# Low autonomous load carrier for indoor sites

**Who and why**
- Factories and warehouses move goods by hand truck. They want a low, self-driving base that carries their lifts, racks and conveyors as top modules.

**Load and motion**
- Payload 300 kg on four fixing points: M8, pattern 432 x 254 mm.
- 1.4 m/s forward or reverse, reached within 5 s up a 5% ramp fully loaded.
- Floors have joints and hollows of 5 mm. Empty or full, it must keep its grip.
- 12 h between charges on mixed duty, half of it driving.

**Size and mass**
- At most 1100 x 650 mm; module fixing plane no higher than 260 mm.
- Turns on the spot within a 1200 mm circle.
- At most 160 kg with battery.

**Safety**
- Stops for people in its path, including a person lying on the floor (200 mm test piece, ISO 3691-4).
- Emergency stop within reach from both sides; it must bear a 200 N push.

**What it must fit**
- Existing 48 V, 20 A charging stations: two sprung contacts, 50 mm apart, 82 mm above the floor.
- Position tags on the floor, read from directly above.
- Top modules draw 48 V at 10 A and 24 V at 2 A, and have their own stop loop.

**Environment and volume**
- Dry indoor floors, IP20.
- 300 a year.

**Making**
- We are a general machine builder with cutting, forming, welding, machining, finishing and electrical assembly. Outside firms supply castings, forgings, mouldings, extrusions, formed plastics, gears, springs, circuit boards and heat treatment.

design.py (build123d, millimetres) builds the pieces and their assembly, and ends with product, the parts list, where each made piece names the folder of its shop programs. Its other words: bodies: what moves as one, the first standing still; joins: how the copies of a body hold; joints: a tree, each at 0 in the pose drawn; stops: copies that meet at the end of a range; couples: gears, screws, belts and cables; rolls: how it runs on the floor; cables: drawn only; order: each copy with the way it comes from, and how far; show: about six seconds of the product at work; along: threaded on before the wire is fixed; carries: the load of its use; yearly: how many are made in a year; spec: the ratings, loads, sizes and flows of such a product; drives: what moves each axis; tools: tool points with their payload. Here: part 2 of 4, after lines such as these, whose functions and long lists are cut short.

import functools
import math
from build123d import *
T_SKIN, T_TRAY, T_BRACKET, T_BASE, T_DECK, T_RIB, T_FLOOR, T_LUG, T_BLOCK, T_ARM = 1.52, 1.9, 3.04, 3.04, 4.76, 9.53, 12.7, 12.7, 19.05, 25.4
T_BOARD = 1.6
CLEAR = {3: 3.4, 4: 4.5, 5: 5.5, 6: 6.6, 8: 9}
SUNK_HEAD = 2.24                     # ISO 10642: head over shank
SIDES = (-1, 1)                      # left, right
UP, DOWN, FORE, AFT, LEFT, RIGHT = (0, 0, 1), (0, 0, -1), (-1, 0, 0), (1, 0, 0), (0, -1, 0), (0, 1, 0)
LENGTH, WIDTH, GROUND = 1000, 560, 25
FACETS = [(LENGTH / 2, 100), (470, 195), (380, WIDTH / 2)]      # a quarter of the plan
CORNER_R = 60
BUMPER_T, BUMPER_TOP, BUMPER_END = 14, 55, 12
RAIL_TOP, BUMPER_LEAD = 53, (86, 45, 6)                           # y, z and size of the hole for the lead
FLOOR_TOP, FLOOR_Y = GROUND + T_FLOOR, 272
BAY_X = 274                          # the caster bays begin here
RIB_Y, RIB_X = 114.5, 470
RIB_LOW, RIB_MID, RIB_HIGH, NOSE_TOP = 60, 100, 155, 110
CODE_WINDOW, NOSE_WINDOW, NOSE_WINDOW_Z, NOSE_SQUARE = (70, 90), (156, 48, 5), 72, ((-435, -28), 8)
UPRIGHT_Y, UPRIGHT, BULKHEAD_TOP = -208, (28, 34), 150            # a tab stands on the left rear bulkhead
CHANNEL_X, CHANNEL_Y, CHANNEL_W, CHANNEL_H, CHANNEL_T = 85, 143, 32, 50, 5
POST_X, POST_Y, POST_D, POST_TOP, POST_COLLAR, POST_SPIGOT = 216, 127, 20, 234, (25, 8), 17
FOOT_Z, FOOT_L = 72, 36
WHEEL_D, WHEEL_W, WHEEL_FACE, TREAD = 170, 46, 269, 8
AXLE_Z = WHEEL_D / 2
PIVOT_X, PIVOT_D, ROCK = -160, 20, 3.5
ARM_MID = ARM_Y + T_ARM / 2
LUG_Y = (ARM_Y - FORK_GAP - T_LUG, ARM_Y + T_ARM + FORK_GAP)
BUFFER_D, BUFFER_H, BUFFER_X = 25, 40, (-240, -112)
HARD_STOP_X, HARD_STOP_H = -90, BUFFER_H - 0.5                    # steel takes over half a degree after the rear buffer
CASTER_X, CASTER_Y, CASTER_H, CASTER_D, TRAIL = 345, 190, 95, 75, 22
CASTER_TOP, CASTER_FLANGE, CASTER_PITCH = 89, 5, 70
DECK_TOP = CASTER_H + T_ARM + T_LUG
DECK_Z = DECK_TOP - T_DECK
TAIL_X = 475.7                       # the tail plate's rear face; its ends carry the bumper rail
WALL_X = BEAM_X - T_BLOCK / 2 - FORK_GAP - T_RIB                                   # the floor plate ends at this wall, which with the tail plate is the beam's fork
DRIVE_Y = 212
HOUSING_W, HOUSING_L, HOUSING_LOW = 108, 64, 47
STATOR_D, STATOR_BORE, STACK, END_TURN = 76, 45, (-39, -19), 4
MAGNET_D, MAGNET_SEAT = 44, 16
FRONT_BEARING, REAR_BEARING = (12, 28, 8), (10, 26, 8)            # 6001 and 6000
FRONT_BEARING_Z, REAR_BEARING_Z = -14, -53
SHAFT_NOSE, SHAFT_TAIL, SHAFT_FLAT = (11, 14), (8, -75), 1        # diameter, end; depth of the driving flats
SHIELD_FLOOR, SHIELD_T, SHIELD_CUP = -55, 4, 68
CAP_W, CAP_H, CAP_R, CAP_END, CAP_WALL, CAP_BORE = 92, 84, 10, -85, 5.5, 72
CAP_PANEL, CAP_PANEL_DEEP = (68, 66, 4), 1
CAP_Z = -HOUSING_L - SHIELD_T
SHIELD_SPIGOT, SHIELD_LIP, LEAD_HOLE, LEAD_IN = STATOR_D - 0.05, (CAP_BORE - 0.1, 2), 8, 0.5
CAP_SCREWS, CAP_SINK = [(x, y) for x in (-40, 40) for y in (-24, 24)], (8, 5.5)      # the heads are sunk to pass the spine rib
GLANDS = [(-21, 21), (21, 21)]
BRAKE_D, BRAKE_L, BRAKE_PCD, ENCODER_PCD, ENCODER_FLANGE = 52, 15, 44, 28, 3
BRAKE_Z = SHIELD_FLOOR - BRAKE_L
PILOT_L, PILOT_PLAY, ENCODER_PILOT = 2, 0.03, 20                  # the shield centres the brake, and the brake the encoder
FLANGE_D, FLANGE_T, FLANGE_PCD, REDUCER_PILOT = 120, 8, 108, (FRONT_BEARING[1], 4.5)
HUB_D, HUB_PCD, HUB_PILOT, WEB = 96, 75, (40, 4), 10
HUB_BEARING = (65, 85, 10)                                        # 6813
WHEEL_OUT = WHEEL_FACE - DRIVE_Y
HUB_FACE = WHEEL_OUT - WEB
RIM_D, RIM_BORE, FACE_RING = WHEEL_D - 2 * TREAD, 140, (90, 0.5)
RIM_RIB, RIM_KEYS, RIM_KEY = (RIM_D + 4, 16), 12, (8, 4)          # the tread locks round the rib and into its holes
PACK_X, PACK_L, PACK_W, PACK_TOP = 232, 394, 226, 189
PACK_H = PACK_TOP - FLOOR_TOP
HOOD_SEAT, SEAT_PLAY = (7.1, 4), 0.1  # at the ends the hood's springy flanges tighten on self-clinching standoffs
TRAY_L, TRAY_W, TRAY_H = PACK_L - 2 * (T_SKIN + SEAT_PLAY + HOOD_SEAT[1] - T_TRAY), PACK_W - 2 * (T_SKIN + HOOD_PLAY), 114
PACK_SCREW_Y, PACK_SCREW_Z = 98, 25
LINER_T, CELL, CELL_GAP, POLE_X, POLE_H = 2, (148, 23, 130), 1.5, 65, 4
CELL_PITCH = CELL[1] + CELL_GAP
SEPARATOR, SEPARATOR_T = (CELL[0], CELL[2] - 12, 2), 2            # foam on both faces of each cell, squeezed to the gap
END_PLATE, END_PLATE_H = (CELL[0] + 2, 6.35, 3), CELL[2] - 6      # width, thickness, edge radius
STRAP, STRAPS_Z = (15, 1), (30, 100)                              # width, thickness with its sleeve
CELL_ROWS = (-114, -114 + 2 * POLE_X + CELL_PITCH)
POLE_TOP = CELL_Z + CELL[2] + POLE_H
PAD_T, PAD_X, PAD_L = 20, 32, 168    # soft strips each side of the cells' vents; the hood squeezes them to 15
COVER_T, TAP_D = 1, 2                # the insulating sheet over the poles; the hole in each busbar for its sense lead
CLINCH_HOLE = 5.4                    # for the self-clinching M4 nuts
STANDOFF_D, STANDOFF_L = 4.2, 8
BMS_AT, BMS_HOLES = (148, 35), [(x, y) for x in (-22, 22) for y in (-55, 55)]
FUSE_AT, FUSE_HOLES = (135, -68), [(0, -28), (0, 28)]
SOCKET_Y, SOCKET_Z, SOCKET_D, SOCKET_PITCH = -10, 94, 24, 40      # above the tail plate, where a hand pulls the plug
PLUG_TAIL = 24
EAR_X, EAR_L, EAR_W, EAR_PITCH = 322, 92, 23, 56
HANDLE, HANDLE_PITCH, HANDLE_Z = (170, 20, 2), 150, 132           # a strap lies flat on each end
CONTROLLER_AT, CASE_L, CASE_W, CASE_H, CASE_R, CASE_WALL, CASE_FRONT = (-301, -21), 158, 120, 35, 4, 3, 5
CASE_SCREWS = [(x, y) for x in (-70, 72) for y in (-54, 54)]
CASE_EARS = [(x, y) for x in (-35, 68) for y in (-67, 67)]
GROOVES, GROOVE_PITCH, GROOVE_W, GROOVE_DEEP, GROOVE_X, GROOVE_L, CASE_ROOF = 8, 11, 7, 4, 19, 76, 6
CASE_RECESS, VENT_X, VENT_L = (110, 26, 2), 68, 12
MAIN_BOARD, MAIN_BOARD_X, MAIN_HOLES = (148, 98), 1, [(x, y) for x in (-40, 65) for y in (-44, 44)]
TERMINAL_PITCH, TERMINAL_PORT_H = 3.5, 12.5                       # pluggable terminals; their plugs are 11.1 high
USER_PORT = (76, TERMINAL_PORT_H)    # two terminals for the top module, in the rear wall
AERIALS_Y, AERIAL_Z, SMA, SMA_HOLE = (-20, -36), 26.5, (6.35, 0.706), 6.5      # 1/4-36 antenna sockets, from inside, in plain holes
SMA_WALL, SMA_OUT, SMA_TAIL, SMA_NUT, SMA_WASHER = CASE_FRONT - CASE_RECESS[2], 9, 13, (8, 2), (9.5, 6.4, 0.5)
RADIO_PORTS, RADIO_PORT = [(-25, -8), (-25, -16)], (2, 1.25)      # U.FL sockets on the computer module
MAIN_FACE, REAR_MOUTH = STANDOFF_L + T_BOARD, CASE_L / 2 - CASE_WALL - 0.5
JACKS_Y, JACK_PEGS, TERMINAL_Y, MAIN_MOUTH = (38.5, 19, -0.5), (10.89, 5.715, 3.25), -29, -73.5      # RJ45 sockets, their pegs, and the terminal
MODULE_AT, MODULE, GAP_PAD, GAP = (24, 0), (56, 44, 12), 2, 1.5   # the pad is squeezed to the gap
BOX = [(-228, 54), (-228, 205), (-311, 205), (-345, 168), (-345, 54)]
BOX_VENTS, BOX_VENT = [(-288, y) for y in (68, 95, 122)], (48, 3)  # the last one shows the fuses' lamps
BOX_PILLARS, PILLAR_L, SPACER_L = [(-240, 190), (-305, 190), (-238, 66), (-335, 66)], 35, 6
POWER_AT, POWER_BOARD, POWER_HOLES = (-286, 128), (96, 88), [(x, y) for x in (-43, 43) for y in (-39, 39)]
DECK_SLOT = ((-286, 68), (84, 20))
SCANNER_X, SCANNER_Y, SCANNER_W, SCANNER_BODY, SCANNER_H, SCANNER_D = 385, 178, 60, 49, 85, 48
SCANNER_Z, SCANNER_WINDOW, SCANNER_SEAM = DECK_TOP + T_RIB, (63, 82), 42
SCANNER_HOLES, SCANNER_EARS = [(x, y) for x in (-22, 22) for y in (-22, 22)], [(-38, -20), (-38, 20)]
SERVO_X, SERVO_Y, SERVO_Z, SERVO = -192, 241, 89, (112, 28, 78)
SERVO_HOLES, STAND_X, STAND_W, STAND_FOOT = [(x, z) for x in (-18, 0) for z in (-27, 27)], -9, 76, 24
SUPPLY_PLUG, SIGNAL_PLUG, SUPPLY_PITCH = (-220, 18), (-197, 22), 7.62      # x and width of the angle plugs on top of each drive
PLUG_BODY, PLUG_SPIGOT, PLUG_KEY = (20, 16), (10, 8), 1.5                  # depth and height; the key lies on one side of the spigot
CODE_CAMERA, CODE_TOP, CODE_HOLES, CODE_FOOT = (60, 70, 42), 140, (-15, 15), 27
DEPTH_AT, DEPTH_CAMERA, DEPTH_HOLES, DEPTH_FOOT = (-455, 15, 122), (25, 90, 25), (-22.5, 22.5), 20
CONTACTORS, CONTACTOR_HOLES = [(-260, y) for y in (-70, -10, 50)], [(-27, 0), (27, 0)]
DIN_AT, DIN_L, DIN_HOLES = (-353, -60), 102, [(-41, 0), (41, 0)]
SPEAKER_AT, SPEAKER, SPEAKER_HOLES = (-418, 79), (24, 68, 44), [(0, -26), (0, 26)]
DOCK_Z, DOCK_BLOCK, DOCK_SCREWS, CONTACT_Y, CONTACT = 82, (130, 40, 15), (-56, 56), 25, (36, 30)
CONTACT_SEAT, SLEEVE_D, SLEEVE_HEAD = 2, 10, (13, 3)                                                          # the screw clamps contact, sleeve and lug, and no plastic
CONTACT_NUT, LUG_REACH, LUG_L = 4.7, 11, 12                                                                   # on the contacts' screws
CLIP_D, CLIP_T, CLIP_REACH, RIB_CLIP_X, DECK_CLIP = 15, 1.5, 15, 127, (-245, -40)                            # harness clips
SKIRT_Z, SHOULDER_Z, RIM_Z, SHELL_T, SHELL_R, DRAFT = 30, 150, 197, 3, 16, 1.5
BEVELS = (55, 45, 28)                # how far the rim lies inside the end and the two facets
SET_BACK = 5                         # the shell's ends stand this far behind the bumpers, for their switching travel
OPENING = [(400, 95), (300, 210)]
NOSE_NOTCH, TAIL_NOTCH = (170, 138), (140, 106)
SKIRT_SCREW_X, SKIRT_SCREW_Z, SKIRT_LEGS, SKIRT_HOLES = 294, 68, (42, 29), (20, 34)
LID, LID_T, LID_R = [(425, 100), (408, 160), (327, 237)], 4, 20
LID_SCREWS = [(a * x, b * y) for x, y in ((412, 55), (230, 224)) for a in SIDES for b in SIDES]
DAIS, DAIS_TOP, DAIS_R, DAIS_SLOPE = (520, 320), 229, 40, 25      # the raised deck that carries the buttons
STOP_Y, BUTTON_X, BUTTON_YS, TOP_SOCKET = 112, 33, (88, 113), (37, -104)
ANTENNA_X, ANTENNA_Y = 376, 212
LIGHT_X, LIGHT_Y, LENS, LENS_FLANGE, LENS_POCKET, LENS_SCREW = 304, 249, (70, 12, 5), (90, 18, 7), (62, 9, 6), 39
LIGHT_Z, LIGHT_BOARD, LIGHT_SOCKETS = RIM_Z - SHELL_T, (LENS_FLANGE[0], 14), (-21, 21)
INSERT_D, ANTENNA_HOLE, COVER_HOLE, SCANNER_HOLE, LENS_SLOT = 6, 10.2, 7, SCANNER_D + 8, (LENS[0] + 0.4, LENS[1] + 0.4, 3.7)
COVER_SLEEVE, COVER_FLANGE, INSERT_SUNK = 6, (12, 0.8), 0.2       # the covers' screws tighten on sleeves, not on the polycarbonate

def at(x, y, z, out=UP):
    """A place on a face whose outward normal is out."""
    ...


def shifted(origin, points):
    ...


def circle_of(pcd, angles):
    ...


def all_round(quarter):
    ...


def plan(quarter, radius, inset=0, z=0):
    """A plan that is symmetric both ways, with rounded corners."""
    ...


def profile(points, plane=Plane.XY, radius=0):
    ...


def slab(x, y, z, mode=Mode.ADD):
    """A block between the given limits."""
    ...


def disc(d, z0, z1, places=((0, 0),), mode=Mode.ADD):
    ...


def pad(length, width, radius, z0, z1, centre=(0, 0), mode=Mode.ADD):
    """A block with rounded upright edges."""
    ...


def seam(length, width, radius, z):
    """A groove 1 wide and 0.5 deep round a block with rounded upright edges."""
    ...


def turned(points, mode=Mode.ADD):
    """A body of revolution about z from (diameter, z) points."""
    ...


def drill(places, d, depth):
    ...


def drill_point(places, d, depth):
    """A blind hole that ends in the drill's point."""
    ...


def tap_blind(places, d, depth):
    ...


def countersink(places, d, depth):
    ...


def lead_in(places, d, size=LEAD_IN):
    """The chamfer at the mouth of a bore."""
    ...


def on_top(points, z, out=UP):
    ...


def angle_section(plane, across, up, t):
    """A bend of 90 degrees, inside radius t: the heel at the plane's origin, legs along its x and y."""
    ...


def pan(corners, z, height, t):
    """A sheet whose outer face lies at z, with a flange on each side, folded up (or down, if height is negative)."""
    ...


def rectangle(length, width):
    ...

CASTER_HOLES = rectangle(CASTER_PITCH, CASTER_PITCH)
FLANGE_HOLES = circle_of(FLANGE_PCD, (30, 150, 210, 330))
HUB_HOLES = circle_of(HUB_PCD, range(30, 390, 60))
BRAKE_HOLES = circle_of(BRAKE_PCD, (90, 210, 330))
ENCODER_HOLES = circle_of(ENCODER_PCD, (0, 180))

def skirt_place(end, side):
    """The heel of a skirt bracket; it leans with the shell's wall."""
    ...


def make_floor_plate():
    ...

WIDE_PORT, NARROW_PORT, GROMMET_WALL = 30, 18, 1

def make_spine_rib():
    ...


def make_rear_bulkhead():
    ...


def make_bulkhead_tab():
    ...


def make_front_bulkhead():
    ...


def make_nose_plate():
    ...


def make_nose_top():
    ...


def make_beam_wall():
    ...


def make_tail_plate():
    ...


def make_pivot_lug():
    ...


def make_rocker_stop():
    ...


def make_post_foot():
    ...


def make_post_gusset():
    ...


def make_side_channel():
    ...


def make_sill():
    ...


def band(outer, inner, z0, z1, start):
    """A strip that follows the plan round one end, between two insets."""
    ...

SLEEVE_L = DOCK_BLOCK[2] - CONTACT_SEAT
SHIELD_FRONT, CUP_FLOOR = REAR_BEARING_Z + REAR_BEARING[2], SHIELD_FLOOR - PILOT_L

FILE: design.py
def make_end_shield():
    with BuildPart() as shield:
        pad(CAP_W, CAP_H, CAP_R, CAP_Z, -HOUSING_L)
        disc(SHIELD_SPIGOT, -HOUSING_L, SHIELD_FRONT)
        chamfer(shield.edges().group_by(Axis.Z)[-1], LEAD_IN)
        disc(SHIELD_LIP[0], CAP_Z - SHIELD_LIP[1], CAP_Z)
        disc(SHIELD_CUP, CAP_Z - SHIELD_LIP[1], CUP_FLOOR, mode=Mode.SUBTRACT)
        disc(BRAKE_D, CUP_FLOOR, SHIELD_FLOOR, mode=Mode.SUBTRACT)
        lead_in([at(0, 0, CUP_FLOOR, DOWN)], BRAKE_D)
        disc(REAR_BEARING[1], REAR_BEARING_Z, SHIELD_FRONT, mode=Mode.SUBTRACT)
        lead_in([at(0, 0, SHIELD_FRONT)], REAR_BEARING[1])
        disc(REAR_BEARING[1] - 4, SHIELD_FLOOR, SHIELD_FRONT, mode=Mode.SUBTRACT)
        disc(LEAD_HOLE, CUP_FLOOR, SHIELD_FRONT, GLANDS, Mode.SUBTRACT)
        disc(3, SHIELD_FLOOR, SHIELD_FRONT, BRAKE_HOLES, Mode.SUBTRACT)
        disc(CLEAR[4], CAP_Z, -HOUSING_L, CAP_SCREWS, Mode.SUBTRACT)
    return shield.part


def make_motor_cap():
    with BuildPart() as cap:
        pad(CAP_W, CAP_H, CAP_R, CAP_END, CAP_Z)
        chamfer(cap.edges().group_by(Axis.Z)[0], 1.5)
        pad(*CAP_PANEL, CAP_END, CAP_END + CAP_PANEL_DEEP, mode=Mode.SUBTRACT)
        disc(CAP_BORE, CAP_END + CAP_WALL, CAP_Z, mode=Mode.SUBTRACT)
        lead_in([at(0, 0, CAP_Z)], CAP_BORE)
        disc(12, CAP_END, CAP_END + CAP_WALL, GLANDS, Mode.SUBTRACT)      # M12 x 1.5 cable glands
        disc(CLEAR[4], CAP_END, CAP_Z, CAP_SCREWS, Mode.SUBTRACT)
        drill(on_top(CAP_SCREWS, CAP_END, DOWN), *CAP_SINK)
    return cap.part


SHAFT_STEPS = [(SHAFT_TAIL[0], REAR_BEARING_Z), (REAR_BEARING[0] + 0.01, SHIELD_FRONT), (14, STACK[0] - 2), (20, STACK[0]), (MAGNET_SEAT - 0.04, FRONT_BEARING_Z),
               (FRONT_BEARING[0] + 0.01, FRONT_BEARING_Z + FRONT_BEARING[2]), SHAFT_NOSE]      # diameter, and where it ends
NOSE_FLAT_Z, TAIL_FLAT_Z = 0, SHIELD_FLOOR


def make_motor_shaft():
    points, z = [(0, SHAFT_TAIL[1]), (SHAFT_TAIL[0] - 1, SHAFT_TAIL[1])], SHAFT_TAIL[1] + 0.5
    for d, end in SHAFT_STEPS:
        points += [(d, z), (d, end)]
        z = end
    with BuildPart() as shaft:
        turned([*points[:-1], (SHAFT_NOSE[0], z - 0.5), (SHAFT_NOSE[0] - 1, z), (0, z)])
        slab((SHAFT_NOSE[0] / 2 - SHAFT_FLAT, 20), (-10, 10), (NOSE_FLAT_Z, SHAFT_NOSE[1]), Mode.SUBTRACT)
        slab((SHAFT_TAIL[0] / 2 - SHAFT_FLAT, 20), (-10, 10), (SHAFT_TAIL[1], TAIL_FLAT_Z), Mode.SUBTRACT)
    return shaft.part


WHEEL_IN, WHEEL_MID = WHEEL_OUT - WHEEL_W, WHEEL_OUT - WHEEL_W / 2
KEY_HOLES = [at(x, y, WHEEL_MID, (x, y, 0)) for x, y in circle_of(RIM_RIB[0], range(0, 360, 360 // RIM_KEYS))]


def make_wheel_rim():
    ring, step = FACE_RING
    with BuildPart() as rim:
        turned([(0, WHEEL_OUT), (ring, WHEEL_OUT), (ring, WHEEL_OUT - step), (RIM_D, WHEEL_OUT - step), (RIM_D, WHEEL_IN), (RIM_BORE + 2, WHEEL_IN), (RIM_BORE, WHEEL_IN + 1),
                (RIM_BORE, HUB_FACE), (HUB_PILOT[0] + 1, HUB_FACE), (HUB_PILOT[0], HUB_FACE + 0.5), (HUB_PILOT[0], HUB_FACE + HUB_PILOT[1] + 0.5), (0, HUB_FACE + HUB_PILOT[1] + 0.5)])
        with Locations((0, 0, WHEEL_MID)):
            add(make_ring(RIM_RIB[0], RIM_D, -RIM_RIB[1] / 2, RIM_RIB[1] / 2))
        drill_point(KEY_HOLES, *RIM_KEY)
        countersink(on_top(HUB_HOLES, WHEEL_OUT), 6, WEB)
    return rim.part


def make_tyre():
    with BuildPart() as tyre:
        disc(WHEEL_D, WHEEL_IN, WHEEL_OUT - FACE_RING[1])
        fillet(tyre.edges().filter_by(GeomType.CIRCLE), 4)
        disc(RIM_BORE + 4, WHEEL_IN, WHEEL_OUT, mode=Mode.SUBTRACT)
        add(make_wheel_rim(), mode=Mode.SUBTRACT)
    return tyre.part


def d_bore(d, z0, z1):
    """A hole with one flat, for the motor shaft."""
    with BuildSketch(Plane.XY.offset(z0)) as hole:
        Circle(d / 2 + 0.015)
        with Locations((d - SHAFT_FLAT + 0.015, 0)):
            Rectangle(d, d, mode=Mode.SUBTRACT)
    extrude(hole.sketch, z1 - z0, mode=Mode.SUBTRACT)


def make_ring(outer, inner, z0, z1):
    with BuildPart() as ring:
        disc(outer, z0, z1)
        disc(inner, z0, z1, mode=Mode.SUBTRACT)
    return ring.part


def make_stator():
    with BuildPart() as stator:
        disc(STATOR_D - 0.04, *STACK)
        disc(STATOR_BORE, *STACK, mode=Mode.SUBTRACT)
        for x, y in circle_of(59, range(15, 375, 30)):      # twelve wound teeth
            for z0, z1 in ((STACK[0] - END_TURN, STACK[0]), (STACK[1], STACK[1] + END_TURN)):
                with Locations(Location((x, y, (z0 + z1) / 2), (0, 0, math.degrees(math.atan2(y, x))))):
                    Box(10, 11.5, END_TURN)
    return stator.part


def make_bearing(size, ring):
    bore, outside, width = size
    split = bore + 0.32 * (outside - bore)
    with BuildPart() as bearing:
        add(make_ring(split, bore, 0, width) if ring == "inner" else make_ring(outside, split + 0.2, 0, width))
        fillet(bearing.edges().filter_by(GeomType.CIRCLE).group_by(SortBy.RADIUS)[0 if ring == "inner" else -1], 0.3)
        with Locations((0, 0, width / 2)):      # the balls as one bead that runs in the inner raceway
            Torus(split / 2 + 0.5, 1.03 if ring == "inner" else 1, mode=Mode.SUBTRACT if ring == "inner" else Mode.ADD)
    return bearing.part


def make_brake():
    with BuildPart() as brake:
        disc(BRAKE_D - PILOT_PLAY, BRAKE_Z, SHIELD_FLOOR)
        disc(ENCODER_PILOT, BRAKE_Z, BRAKE_Z + PILOT_L + 0.5, mode=Mode.SUBTRACT)
        disc(38, SHIELD_FLOOR - 5, SHIELD_FLOOR - 1.5, mode=Mode.SUBTRACT)
        disc(15, BRAKE_Z, SHIELD_FLOOR, mode=Mode.SUBTRACT)
        disc(CLEAR[3], BRAKE_Z, SHIELD_FLOOR, BRAKE_HOLES, Mode.SUBTRACT)
        disc(3, BRAKE_Z, BRAKE_Z + 6, ENCODER_HOLES, Mode.SUBTRACT)
    return brake.part


def make_brake_disc():
    with BuildPart() as rotor:
        disc(37, SHIELD_FLOOR - 4.85, SHIELD_FLOOR - 1.65)
        disc(14, SHIELD_FLOOR - 10, SHIELD_FLOOR - 0.5)
        d_bore(SHAFT_TAIL[0], BRAKE_Z, SHIELD_FLOOR)
    return rotor.part


def make_encoder():
    with BuildPart() as encoder:
        disc(36, BRAKE_Z - ENCODER_FLANGE, BRAKE_Z)
        disc(20, BRAKE_Z - 8, BRAKE_Z)
        disc(ENCODER_PILOT - PILOT_PLAY, BRAKE_Z, BRAKE_Z + PILOT_L)
        disc(15, BRAKE_Z - 6, BRAKE_Z + PILOT_L, mode=Mode.SUBTRACT)
        disc(CLEAR[3], BRAKE_Z - ENCODER_FLANGE, BRAKE_Z, ENCODER_HOLES, Mode.SUBTRACT)
    return encoder.part


def make_encoder_magnet():
    with BuildPart() as magnet:
        disc(14, SHAFT_TAIL[1], BRAKE_Z - 0.5)
        d_bore(SHAFT_TAIL[0], SHAFT_TAIL[1], BRAKE_Z)
    return magnet.part


HUB_BEARINGS_Z, GEAR_ROOM = (13.5, 24), (56, 10, 34)      # the ring gear's bore, from, to


def make_reducer_case():
    with BuildPart() as case:
        disc(FLANGE_D, 0, FLANGE_T)
        disc(REDUCER_PILOT[0] - 0.04, -REDUCER_PILOT[1], 0)
        disc(REDUCER_PILOT[0] - 4, -REDUCER_PILOT[1], -1, mode=Mode.SUBTRACT)
        disc(HUB_BEARING[0] + 5, FLANGE_T, HUB_BEARINGS_Z[0])
        disc(HUB_BEARING[0], FLANGE_T, GEAR_ROOM[2])
        disc(*GEAR_ROOM, mode=Mode.SUBTRACT)
        disc(18.2, -REDUCER_PILOT[1], GEAR_ROOM[1], mode=Mode.SUBTRACT)
        disc(CLEAR[6], 0, FLANGE_T, FLANGE_HOLES, Mode.SUBTRACT)
    return case.part


def make_reducer_hub():
    with BuildPart() as hub:
        turned([(0, GEAR_ROOM[2] + 1), (HUB_BEARING[1] - 4, GEAR_ROOM[2] + 1), (HUB_BEARING[1] - 4, GEAR_ROOM[2]), (HUB_BEARING[1], GEAR_ROOM[2]), (HUB_BEARING[1], FLANGE_T + 1),
                (HUB_D, FLANGE_T + 1), (HUB_D, HUB_FACE), (HUB_PILOT[0] - 0.05, HUB_FACE), (HUB_PILOT[0] - 0.05, HUB_FACE + HUB_PILOT[1]), (0, HUB_FACE + HUB_PILOT[1])])
        drill(on_top(HUB_HOLES, HUB_FACE), 6, 11.5)
    return hub.part


def make_reducer_planets():      # teeth left off
    with BuildPart() as planets:
        disc(GEAR_ROOM[0] - 4, GEAR_ROOM[2] - 2, GEAR_ROOM[2] + 1)
        disc(18.4, GEAR_ROOM[1] + 1, GEAR_ROOM[1] + 9, circle_of(37, (0, 120, 240)))
        disc(18.4, GEAR_ROOM[1] + 12, GEAR_ROOM[2] - 3, circle_of(37, (0, 120, 240)))
        disc(7, GEAR_ROOM[1] + 1, GEAR_ROOM[2], circle_of(37, (0, 120, 240)))
    return planets.part


def make_reducer_sun():
    with BuildPart() as sun:
        disc(18, NOSE_FLAT_Z + 0.2, GEAR_ROOM[2] - 2.2)
        d_bore(SHAFT_NOSE[0], NOSE_FLAT_Z, SHAFT_NOSE[1] + 1)
    return sun.part


# ---------------------------------------------------------------- casters
def make_caster_flange():
    with BuildPart() as flange:
        pad(CASTER_TOP, CASTER_TOP, 8, CASTER_H - CASTER_FLANGE, CASTER_H)
        disc(68, CASTER_H - 11, CASTER_H - CASTER_FLANGE)
        disc(20, CASTER_H - 15, CASTER_H - 11)
        disc(26, CASTER_H - 17, CASTER_H - 15)
        disc(CLEAR[8], CASTER_H - CASTER_FLANGE, CASTER_H, CASTER_HOLES, Mode.SUBTRACT)
    return flange.part


def make_caster_fork():
    with BuildPart() as fork:
        disc(70, CASTER_D + 1.5, CASTER_H - 11.05)
        extrude(profile([(-28, CASTER_D + 2), (30, CASTER_D + 2), (TRAIL + 14, CASTER_D / 2 - 8), (TRAIL + 6, CASTER_D / 2 - 15), (TRAIL - 10, CASTER_D / 2 - 13)], Plane.XZ), 6.5, both=True)
        drill([at(TRAIL, 10, CASTER_D / 2, RIGHT)], 15.1, 20)
        disc(20.1, CASTER_H - 15, CASTER_H, mode=Mode.SUBTRACT)
        disc(26.1, CASTER_H - 17.05, CASTER_H - 14.95, mode=Mode.SUBTRACT)
    return fork.part


def make_caster_wheels():
    r = CASTER_D
    half = [(0, 22), (30, 22), (30, 20), (r - 18, 20), (r - 16, 25), (r - 5, 25), (r, 22), (r, 9), (r - 4, 7), (30, 7), (30, 6.6), (15, 6.6)]
    with BuildPart() as wheels:
        turned(half + [(d, -z) for d, z in reversed(half)])
    return wheels.part


def make_buffer():
    with BuildPart() as buffer:
        disc(BUFFER_D, 0, BUFFER_H)
        disc(6, -9, 0)
    return buffer.part


def make_bumper():
    with BuildPart() as bumper:
        band(0, BUMPER_T, GROUND + 2, BUMPER_TOP, BAY_X + BUMPER_END)
        outer = [e for e in bumper.edges().filter_by(Plane.XY) if e.length > BUMPER_T + 1 and plan(FACETS, CORNER_R, 1, e.center().Z).distance_to(e @ 0.5) > 0.5]
        fillet(outer, 6)
        with Locations(at(LENGTH / 2 - BUMPER_T, *BUMPER_LEAD[:2], FORE)):      # the lead's sleeve, through the rail
            Cylinder(BUMPER_LEAD[2] / 2 - 0.5, T_DECK + 1, align=(Align.CENTER, Align.CENTER, Align.MIN))
    return bumper.part


# ---------------------------------------------------------------- battery, about the middle of its underside
def pack_screws(x):
    return [at(end * x, s * PACK_SCREW_Y, PACK_SCREW_Z, (end, 0, 0)) for end in SIDES for s in SIDES]


def socket_screws(x):
    return [at(x, SOCKET_Y + s * SOCKET_PITCH / 2, SOCKET_Z, AFT) for s in SIDES]


def handle_screws(x):
    return [at(end * x, s * HANDLE_PITCH / 2, HANDLE_Z, (end, 0, 0)) for end in SIDES for s in SIDES]


PACK_STANDOFFS = shifted(BMS_AT, BMS_HOLES) + shifted(FUSE_AT, FUSE_HOLES)
ROW_CELLS = (range(0, 8), range(1, 8))
CELLS = [(row, k) for row, cells in enumerate(ROW_CELLS) for k in cells]
SEPARATORS = [(row, k - 0.5) for row, cells in enumerate(ROW_CELLS) for k in (*cells, cells.stop)]
ROW_L = [len(cells) * CELL_PITCH + CELL_GAP + 2 * END_PLATE[1] for cells in ROW_CELLS]      # over the end plates


def pole(row, k, end):
    return CELL_ROWS[row] + end * POLE_X, (k - 3.5) * CELL_PITCH


LINKS = ([(pole(0, k, 1 if k % 2 else -1), pole(0, k + 1, 1 if k % 2 else -1)) for k in range(7)] + [(pole(0, 7, 1), pole(1, 7, -1))]
         + [(pole(1, k, -1 if k % 2 else 1), pole(1, k + 1, -1 if k % 2 else 1)) for k in range(1, 7)])
PACK_MINUS, PACK_PLUS = pole(0, 0, 1), pole(1, 1, 1)
ROWS_AT = [pole(row, (cells[0] + cells[-1]) / 2, 0) for row, cells in enumerate(ROW_CELLS)]


def make_battery_tray():
    with BuildPart() as tray:
        pan(rectangle(TRAY_L, TRAY_W), 0, TRAY_H, T_TRAY)
        drill(pack_screws(TRAY_L / 2), HOOD_SEAT[0], T_TRAY)
        drill(socket_screws(TRAY_L / 2), CLINCH_HOLE, T_TRAY)
        drill([at(TRAY_L / 2, SOCKET_Y, SOCKET_Z, AFT)], SOCKET_D + 0.5, T_TRAY)
        drill(on_top(PACK_STANDOFFS, T_TRAY), STANDOFF_D, T_TRAY)
    return tray.part


def make_battery_hood():
    with BuildPart() as hood:
        pan(rectangle(PACK_L, PACK_W), PACK_H, 4 - PACK_H, T_SKIN)
        drill(pack_screws(PACK_L / 2), CLEAR[4], T_SKIN)
        drill(handle_screws(PACK_L / 2), CLINCH_HOLE, T_SKIN)
        slab((PACK_L / 2 - 5, PACK_L), (SOCKET_Y - 28, SOCKET_Y + 28), (0, SOCKET_Z + 17), Mode.SUBTRACT)
    return hood.part


def make_battery_ear():
    with BuildPart() as ear:
        extrude(angle_section(Plane.YZ, EAR_W, 24, T_SKIN), EAR_L / 2, both=True)
        drill(on_top([(s * EAR_PITCH / 2, RIB_Y + T_RIB / 2 - PACK_W / 2) for s in SIDES], T_SKIN), CLEAR[4], T_SKIN)
    return ear.part


def make_battery_handle():
    length, width, thick = HANDLE
    with BuildPart() as handle:
        pad(length, width, 6, 0, thick)
        drill(on_top([(s * HANDLE_PITCH / 2, 0) for s in SIDES], thick), CLEAR[4], thick)
    return handle.part


CELL_FIELD = (CELL_ROWS[1] - CELL_ROWS[0] + END_PLATE[0], ROW_L[0])


def make_cell_liner():
    with BuildPart() as liner:
        pad(*CELL_FIELD, 1, 0, LINER_T)
    return liner.part


def make_pole_cover():
    with BuildPart() as cover:
        pad(TRAY_L - 10, TRAY_W - 4, 3, 0, COVER_T)
    return cover.part


def make_cell_separator():
    with BuildPart() as foam:
        pad(*SEPARATOR, 0, SEPARATOR_T)
    return foam.part


def make_end_plate():
    with BuildPart() as plate:
        pad(*END_PLATE, 0, END_PLATE_H)
    return plate.part


def make_cell_strap(length):
    (width, thick), (across, _, radius) = STRAP, END_PLATE
    with BuildPart() as strap:
        pad(across + 2 * thick, length + 2 * thick, radius + thick, -width / 2, width / 2)
        pad(across, length, radius, -width / 2, width / 2, mode=Mode.SUBTRACT)
    return strap.part


def make_cell_pad():
    with BuildPart() as foam:
        pad(20, PAD_L, 3, 0, PAD_T)
    return foam.part

def make_busbar():
    with BuildPart() as bar:
        pad(CELL_PITCH + 18, 18, 4, 0, T_TRAY)
        drill(on_top([(s * CELL_PITCH / 2, 0) for s in SIDES], T_TRAY), CLEAR[5], T_TRAY)
        drill([at(0, 0, T_TRAY)], TAP_D, T_TRAY)
    return bar.part


def make_cell():
    poles = [(s * POLE_X, 0) for s in SIDES]
    with BuildPart() as cell:
        pad(CELL[0], CELL[1], 2, 0, CELL[2])
        disc(15, CELL[2], CELL[2] + POLE_H, poles)
        drill(on_top(poles, CELL[2] + POLE_H), 5, 8)
    return cell.part


def make_cable_lug():
    with BuildPart() as lug:
        disc(12, 0, T_TRAY)
        slab((0, 14), (-4, 4), (0, T_TRAY))
        slab((10, 22), (-4, 4), (0, 8))
        drill([at(0, 0, T_TRAY)], 5.3, T_TRAY)
    return lug.part


def make_angle_lug():
    with BuildPart() as lug:
        disc(10, 0, T_TRAY)
        slab((-4, 4), (0, LUG_REACH), (0, T_TRAY))
        disc(8, 0, LUG_L, [(0, LUG_REACH)])
        drill([at(0, 0, T_TRAY)], 5.3, T_TRAY)
    return lug.part


def make_clinch_nut():
    with BuildPart() as nut:
        turned([(4, -0.9), (CLINCH_HOLE, -0.9), (CLINCH_HOLE, 0), (7.9, 0), (7.9, 2), (4, 2)])
    return nut.part


def make_flanged_unit(body, base, holes, screw):
    """A bought unit: a body (length, width, height) on a base plate with clearance holes."""
    with BuildPart() as unit:
        pad(*base[:2], 3, 0, base[2])
        pad(*body[:2], 3, 0, body[2])
        drill(on_top(holes, base[2]), CLEAR[screw], base[2])
    return unit.part


def make_battery_socket():
    with BuildPart() as socket:
        pad(SOCKET_PITCH + 12, 30, 5, 0, 3)
        disc(SOCKET_D, -14, 10)
        disc(SOCKET_D - 4, 2, 10, mode=Mode.SUBTRACT)
        slab((-SOCKET_D, SOCKET_D), (-1.5, 1.5), (4, 10), Mode.SUBTRACT)
        disc(SOCKET_D - 2.8, 4, 6, mode=Mode.SUBTRACT)
        drill(on_top([(s * SOCKET_PITCH / 2, 0) for s in SIDES], 3), CLEAR[4], 3)
    return socket.part


def make_battery_plug():
    with BuildPart() as plug:
        disc(SOCKET_D - 4, 2, 10)
        turned([(0, 4), (SOCKET_D - 4, 4), (SOCKET_D - 3, 5.5), (SOCKET_D - 3, 6), (0, 6)])      # the latch's barb
        slab((0, SOCKET_D / 2), (-1.4, 1.4), (4, 10))
        disc(SOCKET_D + 2, 10, 24)
        slab((-PLUG_TAIL, 0), (-8, 8), (10, 24))
    return plug.part


# ---------------------------------------------------------------- controller and distribution box
CASE_BOSS_R = 4.5
HEAT_BOSS, HEAT_BOSS_Z = (MODULE[0] - 12, MODULE[1] - 8), MAIN_FACE + MODULE[2] + GAP
RECESS_Z = T_BASE + CASE_H / 2 - 1
AERIALS = [at(CASE_RECESS[2] - CASE_L / 2, y, AERIAL_Z, FORE) for y in AERIALS_Y]
PORT_Z, PORT_R = MAIN_FACE - 0.5, 1.8
PORTS = [(y, 16.6, 14.5) for y in JACKS_Y] + [(TERMINAL_Y, 37, TERMINAL_PORT_H)]      # y, width, height: RJ45 sockets and the terminal


def case_room():
    """The plan of the controller's inside, round the four screw bosses."""
    (x0, y), (x1, _) = CASE_SCREWS[1], CASE_SCREWS[3]
    quarter = lambda wall, x, way: [(wall, y - CASE_BOSS_R), (x + way * CASE_BOSS_R, y - CASE_BOSS_R), (x + way * CASE_BOSS_R, CASE_W / 2 - CASE_WALL)]
    half = quarter(CASE_L / 2 - CASE_WALL, x1, -1) + quarter(CASE_FRONT - CASE_L / 2, x0, 1)[::-1]
    return profile(half + [(x, -v) for x, v in reversed(half)], Plane.XY.offset(T_BASE), 3.5)


def make_controller_case():
    top = T_BASE + CASE_H
    with BuildPart() as case:
        pad(CASE_L, CASE_W, CASE_R, T_BASE, top)
        chamfer(case.edges().group_by(Axis.Z)[-1], 1.5)
        extrude(case_room(), CASE_H - CASE_ROOF, dir=UP, mode=Mode.SUBTRACT)
        pad(*HEAT_BOSS, 4, HEAT_BOSS_Z, top - 1, MODULE_AT)      # takes the module's heat
        with BuildSketch(Plane.XY.offset(top)):
            with Locations((GROOVE_X, 0)):
                with GridLocations(0, GROOVE_PITCH, 1, GROOVES):
                    SlotOverall(GROOVE_L, GROOVE_W)
        extrude(amount=-GROOVE_DEEP, mode=Mode.SUBTRACT)
        with BuildSketch(Plane.XY.offset(top)):      # a vent behind each groove
            with Locations((VENT_X, 0)):
                with GridLocations(0, GROOVE_PITCH, 1, GROOVES):
                    SlotOverall(VENT_L, GROOVE_W)
        extrude(amount=-CASE_ROOF, mode=Mode.SUBTRACT)
        with BuildSketch(Plane.YZ.offset(-CASE_L / 2)):
            with Locations((0, RECESS_Z)):
                RectangleRounded(*CASE_RECESS[:2], 4)
        extrude(amount=CASE_RECESS[2], mode=Mode.SUBTRACT)
        with BuildSketch(Plane.YZ.offset(-CASE_L / 2)):
            for y, width, height in PORTS:
                with Locations((y, PORT_Z + height / 2)):
                    RectangleRounded(width, height, PORT_R)
        extrude(amount=CASE_FRONT + 0.5, mode=Mode.SUBTRACT)
        with BuildSketch(Plane.YZ.offset(CASE_L / 2)):
            with Locations((0, PORT_Z + USER_PORT[1] / 2)):
                RectangleRounded(*USER_PORT, PORT_R)
        extrude(amount=-CASE_WALL, mode=Mode.SUBTRACT)
        drill(AERIALS, SMA_HOLE, SMA_WALL)
        tap_blind(on_top(CASE_SCREWS, T_BASE, DOWN), 3, 8)
    return case.part


def make_controller_base():
    with BuildPart() as base:
        pad(CASE_L, CASE_W, CASE_R, 0, T_BASE)
        for x, y in CASE_EARS:
            pad(14, 20, 4, 0, T_BASE, (x, y - math.copysign(4, y)))
        drill(on_top(CASE_EARS, T_BASE), CLEAR[4], T_BASE)
        drill(on_top(MAIN_HOLES, T_BASE), STANDOFF_D, T_BASE)
        countersink(on_top(CASE_SCREWS, 0, DOWN), 3, T_BASE)
    return base.part


def make_controller_board():
    with BuildPart() as board:
        pad(*MAIN_BOARD, 2, 0, T_BOARD, (MAIN_BOARD_X, 0))
        drill(on_top(MAIN_HOLES, T_BOARD), 3.2, T_BOARD)
        drill(on_top([(MAIN_MOUTH + JACK_PEGS[0], y + s * JACK_PEGS[1]) for y in JACKS_Y for s in SIDES], T_BOARD), JACK_PEGS[2], T_BOARD)
    return board.part


def make_distribution_board():
    with BuildPart() as board:
        pad(*POWER_BOARD, 2, 0, T_BOARD)
        drill(on_top(POWER_HOLES, T_BOARD), 3.2, T_BOARD)
    return board.part


def make_distribution_hood():
    top = PILLAR_L + T_SKIN
    with BuildPart() as hood:
        pan(BOX, top, 0.5 - top, T_SKIN)
        with BuildSketch(Plane.XY.offset(top)):
            with Locations(*BOX_VENTS):
                SlotOverall(*BOX_VENT)
        extrude(amount=-T_SKIN, mode=Mode.SUBTRACT)
        drill(on_top(BOX_PILLARS, top), CLEAR[3], T_SKIN)
    return hood.part


# ---------------------------------------------------------------- bought electrics
def make_block(length, width, height):
    with BuildPart() as block:
        pad(length, width, 1, 0, height)
    return block.part


def make_computer_module():
    with BuildPart() as module:
        add(make_block(*MODULE))
        disc(RADIO_PORT[0], MODULE[2], MODULE[2] + RADIO_PORT[1], RADIO_PORTS)
    return module.part


def make_scanner():
    low, high = SCANNER_WINDOW
    with BuildPart() as scanner:
        pad(SCANNER_W, SCANNER_W, 4, 0, SCANNER_BODY)
        chamfer(scanner.edges().group_by(Axis.Z)[-1], 2)
        seam(SCANNER_W, SCANNER_W, 4, SCANNER_SEAM)
        turned([(0, SCANNER_BODY), (SCANNER_D + 4, SCANNER_BODY), (SCANNER_D + 4, SCANNER_BODY + 4), (SCANNER_D - 3, SCANNER_BODY + 4), (SCANNER_D - 3, low),
                (SCANNER_D - 5, low), (SCANNER_D - 2, high), (SCANNER_D, high), (SCANNER_D, SCANNER_H - 1.5), (SCANNER_D - 3, SCANNER_H), (0, SCANNER_H)])
        slab((SCANNER_W / 2 - 0.5, SCANNER_W), (-13, 13), (22, 38), Mode.SUBTRACT)
        with Locations(at(-SCANNER_W / 2, 0, 30, FORE)):
            Cylinder(6, 12)
        drill(on_top(SCANNER_HOLES, 0, DOWN), 3, 7)
    return scanner.part


SERVO_PLUGS = (22, 2)      # heights of the motor and feedback plugs over the drive's middle


def plug_spigot(x, width, top, play=0, mode=Mode.ADD):
    """What a drive's plug sinks into its socket, with the key."""
    half, (depth, height) = width / 2 - 2 * PLUG_KEY + play, PLUG_SPIGOT
    slab((x - half, x + half), (-depth / 2 - play, depth / 2 + play), (top - height - play, top), mode)
    slab((x, x + half + PLUG_KEY), (-PLUG_KEY - play, PLUG_KEY + play), (top - height - play, top), mode)


def make_servo_plug(width):
    with BuildPart() as plug:
        pad(width, PLUG_BODY[0], 1.5, 0, PLUG_BODY[1])
        chamfer(plug.edges().group_by(Axis.Z)[-1], 1)
        plug_spigot(0, width, 0)
    return plug.part


def make_servo_drive():
    length, thick, height = SERVO
    with BuildPart() as servo:
        Box(length, thick, height)
        chamfer(servo.edges().filter_by(Axis.X), 1.5)
        with Locations(*[at(length / 2, 0, z, AFT) for z in SERVO_PLUGS]):
            Cylinder(6.5, 28)
        slab((10, 26), (-6, 6), (height / 2, height / 2 + 6))
        slab((34, 46), (-5, 5), (height / 2, height / 2 + 6))
        for x, width in (SUPPLY_PLUG, SIGNAL_PLUG):
            plug_spigot(x - SERVO_X, width, height / 2, 0.1, Mode.SUBTRACT)
        for s in SIDES:
            drill([at(x, s * thick / 2, z, (0, s, 0)) for x, z in SERVO_HOLES], 3, 7)
    return servo.part


def make_code_camera():
    length, width, height = CODE_CAMERA
    with BuildPart() as camera:
        pad(length, width, 9, -height, 0)
        chamfer(camera.edges().group_by(Axis.Z)[-1], 2)
        seam(length, width, 9, -9)
        pad(46, 50, 12, -height - 26, -height)
        disc(30, -height - 26, -height - 24, mode=Mode.SUBTRACT)
        with Locations(at(-length / 2, 0, -height / 2, FORE)):
            Cylinder(6, 12)
        drill([at(x, width / 2, -height / 2, RIGHT) for x in CODE_HOLES], 4, 8)
    return camera.part


def make_depth_camera():
    depth, width, height = DEPTH_CAMERA
    with BuildPart() as camera:
        with BuildSketch(Plane.YZ):
            RectangleRounded(width, height, 9)
        extrude(amount=-depth)
        with BuildSketch(Plane.YZ.offset(-depth)):      # the front glass lies inside a rim
            RectangleRounded(width - 4, height - 4, 7)
        extrude(amount=0.5, mode=Mode.SUBTRACT)
        drill([at(-depth, y, 0, FORE) for y in (-32, -15, 12, 32)], 9, 1.5)
        drill([at(-8, 3, height / 2)], 4, 2)
        drill([at(0, y, 0, AFT) for y in DEPTH_HOLES], 3, 6)
    return camera.part


CONTACTOR_H, CONTACTOR_POLE, ISOLATOR_STUD, FUSE_L, CHARGE_L, TOP_SOCKET_L = 52, 10, 9, 36, 28, 26
FUSE_TAB, FUSE_POLE, BUTTON_L = (0.8, 6.3, 8), 3, 26


def make_contactor():
    with BuildPart() as contactor:
        pad(66, 30, 6, 0, 4)
        disc(40, 0, CONTACTOR_H)
        disc(10, CONTACTOR_H, CONTACTOR_H + 6, [(0, s * CONTACTOR_POLE) for s in SIDES])
        drill(on_top(CONTACTOR_HOLES, 4), CLEAR[4], 4)
    return contactor.part


def make_din_rail():      # EN 60715 top hat, 35 x 7.5
    half = [(13.5, 0), (13.5, 6.5), (17.5, 6.5), (17.5, 7.5), (12.5, 7.5), (12.5, 1)]
    with BuildPart() as rail:
        extrude(profile(half + [(-y, z) for y, z in reversed(half)], Plane.YZ), DIN_L / 2, both=True)
        drill(on_top(DIN_HOLES, 1), CLEAR[4], 1)
    return rail.part


def make_rail_unit(width, length, height):
    """A unit that clips onto the top hat rail."""
    with BuildPart() as unit:
        slab((-width / 2, width / 2), (-length / 2, length / 2), (4, height - 14))
        slab((-width / 2, width / 2), (-length / 4, length / 4), (height - 14, height))
        slab((-width, width), (-17.5, 17.5), (6.5, 7.5), Mode.SUBTRACT)
        slab((-width, width), (-17, 17), (0, 6.5), Mode.SUBTRACT)
    return unit.part


def make_speaker():
    with BuildPart() as speaker:
        pad(*SPEAKER[:2], 3, -SPEAKER[2], 0)
        drill([at(-SPEAKER[0] / 2, y, -SPEAKER[2] / 2 - 3, FORE) for y in (-16, 16)], 28, 2)
        drill(on_top(SPEAKER_HOLES, 0), 4, 7)
    return speaker.part


def make_isolator():      # for a 22.3 mm panel hole, from behind
    with BuildPart() as switch:
        turned([(0, -28), (36, -28), (36, 0), (22, 0), (22, 12), (10, 12), (10, 15), (0, 15)])
        pad(20, 5, 2, 14, 26)
        disc(8, -34, -28, [(s * ISOLATOR_STUD, 0) for s in SIDES])
    return switch.part


def make_panel_socket(depth):      # for a 24 mm panel hole, with its flat cap on
    with BuildPart() as socket:
        turned([(0, -depth), (22, -depth), (22, -12), (24, -12), (24, 0), (28, 0), (28, 1.5), (24, 1.5), (24, 3), (22, 4), (0, 4)])
    return socket.part


def make_fuse_holder():      # for a 12 mm panel hole
    with BuildPart() as holder:
        turned([(0, FUSE_TAB[2] - FUSE_L), (11, FUSE_TAB[2] - FUSE_L), (11, -12), (12, -12), (12, 0), (15, 0), (15, 2), (12, 2), (12, 9), (11, 10), (0, 10)])
        with Locations(*[(s * FUSE_POLE, 0, FUSE_TAB[2] / 2 - FUSE_L) for s in SIDES]):      # a tab for each lead
            Box(*FUSE_TAB)
    return holder.part


def make_stop_button():      # for a 22.3 mm panel hole
    with BuildPart() as button:
        turned([(0, -38), (20, -38), (20, -14), (22, -14), (22, 0), (28, 0), (28, 5), (22, 6), (22, 10), (30, 11), (30, 19), (26, 22), (0, 23)])
    return button.part


def make_push_button():      # for a 16 mm panel hole
    with BuildPart() as button:
        turned([(0, -BUTTON_L), (14, -BUTTON_L), (14, -12), (16, -12), (16, 0), (20, 0), (19, 2), (14, 2), (14, 1), (12, 1), (12, 2), (0, 2)])
    return button.part


def make_antenna():
    with BuildPart() as antenna:
        turned([(0, -12), (10, -12), (10, 0), (20, 0), (20, 3), (16, 6), (0, 7)])
    return antenna.part


def make_nut(d, flats, height):
    with BuildPart() as nut:
        with BuildSketch():
            RegularPolygon(flats / 2, 6, major_radius=False)
            Circle(d / 2, mode=Mode.SUBTRACT)
        extrude(amount=height)
    return nut.part


def make_grommet(hole, length):
    bore = hole - 2 * GROMMET_WALL
    with BuildPart() as grommet:
        turned([(bore, -length - 1), (hole - 0.6, -length - 1), (hole + 1.2, -length), (hole, -length), (hole, 0), (hole + 3, 0), (hole + 3, 1), (bore, 1)])
    return grommet.part


def make_slot_grommet():
    length, width = DECK_SLOT[1]
    with BuildPart() as grommet:
        for lip, z0, z1 in ((1.5, 0, 1), (0, -T_DECK, 0), (0.6, -T_DECK - 1, -T_DECK)):
            pad(length + 2 * lip, width + 2 * lip, 8 + lip, z0, z1)
        pad(length - 2 * GROMMET_WALL, width - 2 * GROMMET_WALL, 8 - GROMMET_WALL, -T_DECK - 1, 1, mode=Mode.SUBTRACT)
    return grommet.part


def make_window_trim():
    length, width, radius = NOSE_WINDOW
    with BuildPart() as trim:
        pad(width + 6, length + 6, radius + 3, 0, GROMMET_WALL)
        pad(width, length, radius, -T_RIB, 0)
        pad(width - 2 * GROMMET_WALL, length - 2 * GROMMET_WALL, radius - GROMMET_WALL, -T_RIB, GROMMET_WALL, mode=Mode.SUBTRACT)
    return trim.part


def make_clip(foot, bore, wall, reach=0):
    """A loop along x, on a foot that is screwed down at the origin if the loop reaches out from it."""
    with BuildPart() as clip:
        slab((-foot / 2, foot / 2), (-foot / 2, reach or foot / 2), (0, CLIP_T))
        with Locations(at(0, reach, CLIP_T + bore / 2, AFT)):
            Cylinder(bore / 2 + wall, foot)
            Cylinder(bore / 2, foot, mode=Mode.SUBTRACT)
        if reach:
            drill([at(0, 0, CLIP_T)], CLEAR[4], CLIP_T)
    return clip.part


def make_antenna_socket():
    with BuildPart() as socket:
        add(make_nut(3, *SMA_NUT).moved(Pos(0, 0, -SMA_WALL - SMA_NUT[1])))
        disc(SMA[0], -SMA_WALL, SMA_OUT)
        disc(3.5, -SMA_TAIL, -SMA_WALL)
    return socket.part


def make_pillar(length):
    with BuildPart() as pillar:
        with BuildSketch():
            RegularPolygon(2.75, 6, major_radius=False)
        extrude(amount=length)
        disc(3, -4.5, 0)
        disc(3, length - 5.5, length, mode=Mode.SUBTRACT)
    return pillar.part


def make_insert():
    with BuildPart() as insert:
        turned([(4, -2), (10, -2), (10, 0), (INSERT_D + 0.2, 0), (INSERT_D + 0.2, SHELL_T - INSERT_SUNK), (4, SHELL_T - INSERT_SUNK)])
    return insert.part


def make_cover_sleeve(length):
    flange, flange_t = COVER_FLANGE
    with BuildPart() as sleeve:
        turned([(4.2, -length), (COVER_SLEEVE, -length), (COVER_SLEEVE, 0), (flange, 0), (flange, flange_t), (4.2, flange_t)])
    return sleeve.part


def make_gland():
    with BuildPart() as gland:
        add(make_nut(8, 15, 3.5))
        turned([(7.2, -8), (12, -8), (12, 5.5), (16.7, 5.5), (16.7, 16), (15.9, 17), (12, 22), (7.2, 22)])
    return gland.part


@functools.cache
def make_screw(standard, d, length):
    key = {3: 2.5, 4: 3, 5: 4, 6: 5, 8: 6}[d] if standard == "ISO4762" else {3: 2, 4: 2.5, 5: 3, 6: 4, 8: 5}[d] - (standard == "ISO4026")
    head = {3: 5.5, 4: 7, 5: 8.5, 6: 10, 8: 13}[d]
    top = {"ISO4762": [(d, 0), (head, 0), (head, 0.9 * d), (0.9 * head, d), (0, d)],
           "ISO7380": [(d, 0), (1.9 * d, 0), (1.9 * d, 0.08 * d), (1.7 * d, 0.22 * d), (0.8 * d, 0.55 * d), (0, 0.55 * d)],
           "ISO10642": [(d, (1 - SUNK_HEAD) * d / 2), (SUNK_HEAD * d, 0), (0, 0)],
           "ISO4026": [(d, 0), (0, 0)]}[standard]
    with BuildPart() as screw:
        turned([(0, -length), (0.8 * d, -length), (d, 0.1 * d - length), *top])
        with BuildSketch(Plane.XY.offset(top[-1][1])):
            RegularPolygon(key / 2, 6, major_radius=False)
        extrude(amount=-0.4 * d, mode=Mode.SUBTRACT)
    return screw.part


def make_dowel():
    with BuildPart() as dowel:
        turned([(0, 0), (4.8, 0), (6, 0.6), (6, 29.4), (4.8, 30), (0, 30)])
    return dowel.part


# ---------------------------------------------------------------- covers
@functools.cache
def shell_body(wall=0):
    """The shell's outside as a solid, or what lies a wall inside it; it runs on below the skirt."""
    lean, drop = math.tan(math.radians(DRAFT)), 10
    corners = all_round(FACETS)
    with BuildPart() as body:
        slab((-LENGTH, LENGTH), (-WIDTH, WIDTH), (SKIRT_Z - drop, RIM_Z - SHELL_R))
        for a, b in zip(corners, corners[1:] + corners[:1]):
            a, b = Vector(*a, SKIRT_Z), Vector(*b, SKIRT_Z)
            out = (b - a).cross(Vector(UP)).normalized()
            back = SET_BACK * (abs(out.X) > 1e-6)
            split(bisect_by=Plane(a - out * back, z_dir=out + Vector(0, 0, lean)).offset(-SHELL_R), keep=Keep.BOTTOM)
            facet = sum(min(abs(a.X), abs(b.X)) < x for x, _ in FACETS)
            if back:
                inset = back + (SHOULDER_Z - SKIRT_Z) * lean
                shoulder = a - out * inset + Vector(0, 0, SHOULDER_Z - SKIRT_Z)
                split(bisect_by=Plane(shoulder, z_dir=out * (RIM_Z - SHOULDER_Z) + Vector(0, 0, BEVELS[facet] - inset)).offset(-SHELL_R), keep=Keep.BOTTOM)
        offset(amount=SHELL_R - wall, kind=Kind.ARC)
    return body.part


LIGHTS = [(a * LIGHT_X, b * LIGHT_Y) for a in SIDES for b in SIDES]
SCANNERS = [(end * SCANNER_X, end * SCANNER_Y) for end in SIDES]
ANTENNAS = [(end * ANTENNA_X, -end * ANTENNA_Y) for end in SIDES]
STOPS = [(0, s * STOP_Y) for s in SIDES]
BUTTONS = [(s * BUTTON_X, s * y) for s in SIDES for y in BUTTON_YS]
POSTS = [(a * POST_X, b * POST_Y) for a in SIDES for b in SIDES]
SKIRT_STEP_X, SKIRT_STEP_Z = BAY_X - 2, BUMPER_TOP + 2


def skirt_screws():
    return [skirt_place(a, b) * at(-SHELL_T, SKIRT_SCREW_X - BAY_X, 0, FORE) for a in SIDES for b in SIDES]


def make_shell():
    with BuildPart() as shell:
        add(shell_body())
        add(shell_body(SHELL_T), mode=Mode.SUBTRACT)
        slab((-LENGTH, LENGTH), (-WIDTH, WIDTH), (-50, SKIRT_Z), Mode.SUBTRACT)
        for end, (width, top) in zip(SIDES, (NOSE_NOTCH, TAIL_NOTCH)):
            slab((end * SKIRT_STEP_X, end * LENGTH), (-WIDTH, WIDTH), (0, SKIRT_STEP_Z), Mode.SUBTRACT)
            slab((end * RIB_X, end * LENGTH), (-width / 2, width / 2), (0, top), Mode.SUBTRACT)
        extrude(plan(OPENING, LID_R, z=RIM_Z), -2 * SHELL_T, mode=Mode.SUBTRACT)
        for light in LIGHTS:
            pad(*LENS_SLOT, RIM_Z - 2 * SHELL_T, RIM_Z, light, Mode.SUBTRACT)
        drill(on_top(SCANNERS, RIM_Z), SCANNER_HOLE, 2 * SHELL_T)
        drill(on_top(ANTENNAS, RIM_Z), ANTENNA_HOLE, 2 * SHELL_T)
        drill(on_top(LID_SCREWS, RIM_Z), INSERT_D, 2 * SHELL_T)
        drill([place * Pos(0, 0, 1) for place in skirt_screws()], COVER_HOLE, 2 * SHELL_T)
    return shell.part


@functools.cache
def lid_body(wall=0):
    """The lid's underside as a solid on a base, or what lies a wall above it."""
    top, lean = DAIS_TOP - LID_T + wall, math.radians(DAIS_SLOPE)
    grow = wall * (1 / math.cos(lean) - math.tan(lean))
    with BuildPart() as body:
        with BuildSketch(Plane.XY.offset(RIM_Z + wall)):
            RectangleRounded(DAIS[0] + 2 * grow, DAIS[1] + 2 * grow, DAIS_R + grow)
        extrude(amount=top - RIM_Z - wall, taper=DAIS_SLOPE)
        fillet(body.edges().group_by(Axis.Z)[-1], 6 + wall)
        slab((-LID[0][0] - 15, LID[0][0] + 15), (-LID[-1][1] - 15, LID[-1][1] + 15), (RIM_Z - 20, RIM_Z + wall))
        fillet([e for e in body.edges().filter_by_position(Axis.Z, RIM_Z + wall - 0.01, RIM_Z + wall + 0.01) if abs(e.center().X) < DAIS[0] * 0.6 and abs(e.center().Y) < DAIS[1] * 0.6], 9 - wall)
    return body.part


LID_HOLES = [(POST_D + 3, POSTS), (22.3, STOPS), (16.2, BUTTONS), (24.2, [TOP_SOCKET])]


def lid_outline():
    with BuildSketch() as outline:
        add(plan(LID, LID_R))
        with Locations(*SCANNERS):
            Circle(SCANNER_HOLE / 2 + 2, mode=Mode.SUBTRACT)
    return outline.sketch.moved(Pos(0, 0, RIM_Z))


def make_lid():
    with BuildPart() as lid:
        add(lid_body(LID_T))
        add(lid_body(), mode=Mode.SUBTRACT)
        extrude(lid_outline(), DAIS_TOP, dir=UP, mode=Mode.INTERSECT)
        for d, places in LID_HOLES:
            drill(on_top(places, DAIS_TOP), d, 2 * LID_T)
        drill(on_top(LID_SCREWS, DAIS_TOP), COVER_HOLE, DAIS_TOP)
    return lid.part


LENS_HOLES = [(s * LENS_SCREW, 0) for s in SIDES]


def make_light_lens():
    with BuildPart() as lens:
        pad(*LENS_FLANGE[:2], 3, -LENS_FLANGE[2], 0)
        pad(*LENS[:2], 3.5, 0, LENS[2])
        pad(*LENS_POCKET[:2], 3.5, -LENS_FLANGE[2], LENS_POCKET[2] - LENS_FLANGE[2], mode=Mode.SUBTRACT)
        drill(on_top(LENS_HOLES, 0), 3, LENS_FLANGE[2])
    return lens.part


def make_light_board():
    with BuildPart() as board:
        pad(*LIGHT_BOARD, 2, 0, T_BOARD)
        drill(on_top(LENS_HOLES, T_BOARD), 3.2, T_BOARD)
    return board.part


# ---------------------------------------------------------------- places
def turn(side, x=0, y=0, z=0):
    """A piece drawn for the right side, turned half round for the left."""
    return Location((x, y, z), (0, 0, 0 if side > 0 else 180))


def drive(side):
    return Plane((0, side * DRIVE_Y, AXLE_Z), x_dir=(-side, 0, 0), z_dir=(0, side, 0)).location


def in_drives(*places):
    return [drive(s) * place for s in SIDES for place in places or [Location()]]


CASTERS = [(end * CASTER_X, s * CASTER_Y) for end in SIDES for s in SIDES]
PACK = Pos(PACK_X, 0, FLOOR_TOP)
CONTROLLER = Pos(*CONTROLLER_AT, DECK_TOP)
DOCK = Plane((TAIL_X, 0, DOCK_Z), x_dir=RIGHT, z_dir=AFT).location
SOCKET = PACK * Plane((TRAY_L / 2, SOCKET_Y, SOCKET_Z), x_dir=RIGHT, z_dir=AFT).location
CONTACTS = [DOCK * Pos(s * CONTACT_Y, 0, SLEEVE_L) for s in SIDES]
POLES = [p for link in LINKS for p in link] + [PACK_MINUS, PACK_PLUS]
CLIPS = [turn(s, RIB_CLIP_X, s * (RIB_Y + T_RIB / 2), RIB_MID) for s in SIDES] + [Location((*DECK_CLIP, DECK_Z), (180, 0, 0))]
RELAY_X, TERMINALS_X = DIN_AT[0] + 16, DIN_AT[0] - 28
SERVO_MID, SERVO_TOP = SERVO_Y - SERVO[1] / 2, SERVO_Z + SERVO[2] / 2
HANDLES = [PACK * Plane((end * PACK_L / 2, 0, HANDLE_Z), x_dir=RIGHT, z_dir=(end, 0, 0)).location for end in SIDES]
COLLAR_T, LID_TOP, DAIS_UNDER = 1, RIM_Z + LID_T, DAIS_TOP - LID_T
LIGHT_BOARD_Z = LIGHT_Z - LENS_FLANGE[2] - T_BOARD


def link_place(a, b):
    return PACK * Location(((a[0] + b[0]) / 2, (a[1] + b[1]) / 2, POLE_TOP), (0, 0, 90 * (a[0] == b[0])))


def behind_contacts(depth):
    return [DOCK * Location((s * CONTACT_Y, 0, -SLEEVE_HEAD[1] - depth), (0, 180, 0)) for s in SIDES]


def copies(shape, places):
    return [place * shape for place in places]


def screws(standard, d, length, places):
    return copies(make_screw(standard, d, length), places)


if __name__ == "__main__":
    assembly = Compound(children=[
        Pos(0, 0, GROUND) * make_floor_plate(),  # Floor plate-1
        *copies(make_spine_rib(), [Pos(0, s * (RIB_Y + T_RIB / 2), 0) for s in SIDES]),  # Spine rib
        *copies(make_front_bulkhead(), [turn(s, T_RIB / 2 - BAY_X) for s in SIDES]),  # Front bulkhead
        *copies(make_rear_bulkhead(), [turn(s, BAY_X - T_RIB / 2) for s in SIDES]),  # Rear bulkhead
        Pos(BAY_X - T_RIB / 2, UPRIGHT_Y, BULKHEAD_TOP) * make_bulkhead_tab(),  # Bulkhead tab-1
        Pos(T_RIB / 2 - RIB_X, 0, 0) * make_nose_plate(),  # Nose plate-1
        Pos(0, 0, NOSE_TOP - T_DECK) * make_nose_top(),  # Nose top-1
        Pos(WALL_X + T_RIB / 2, 0, 0) * make_beam_wall(),  # Beam wall-1
        Pos(TAIL_X - T_RIB / 2, 0, 0) * make_tail_plate(),  # Tail plate-1
        *copies(make_pivot_lug(), [Pos(PIVOT_X, s * (y + T_LUG / 2), 0) for s in SIDES for y in LUG_Y]),  # Pivot lug
        *copies(make_rocker_stop(), [Pos(HARD_STOP_X, s * ARM_MID, FLOOR_TOP) for s in SIDES]),  # Rocker stop
        *copies(make_post_gusset(), [turn(s, -POST_X) for s in SIDES]),  # Post gusset
        *copies(make_side_channel(), [Pos(CHANNEL_X, s * (CHANNEL_Y + CHANNEL_W / 2), FLOOR_TOP) for s in SIDES]),  # Side channel
        *copies(make_post_foot(), [turn(y, x, y, FOOT_Z) for x, y in POSTS]),  # Post foot
        *copies(make_sill(), [Pos(0, s * (FLOOR_Y - T_DECK / 2), FLOOR_TOP) for s in SIDES]),  # Sill
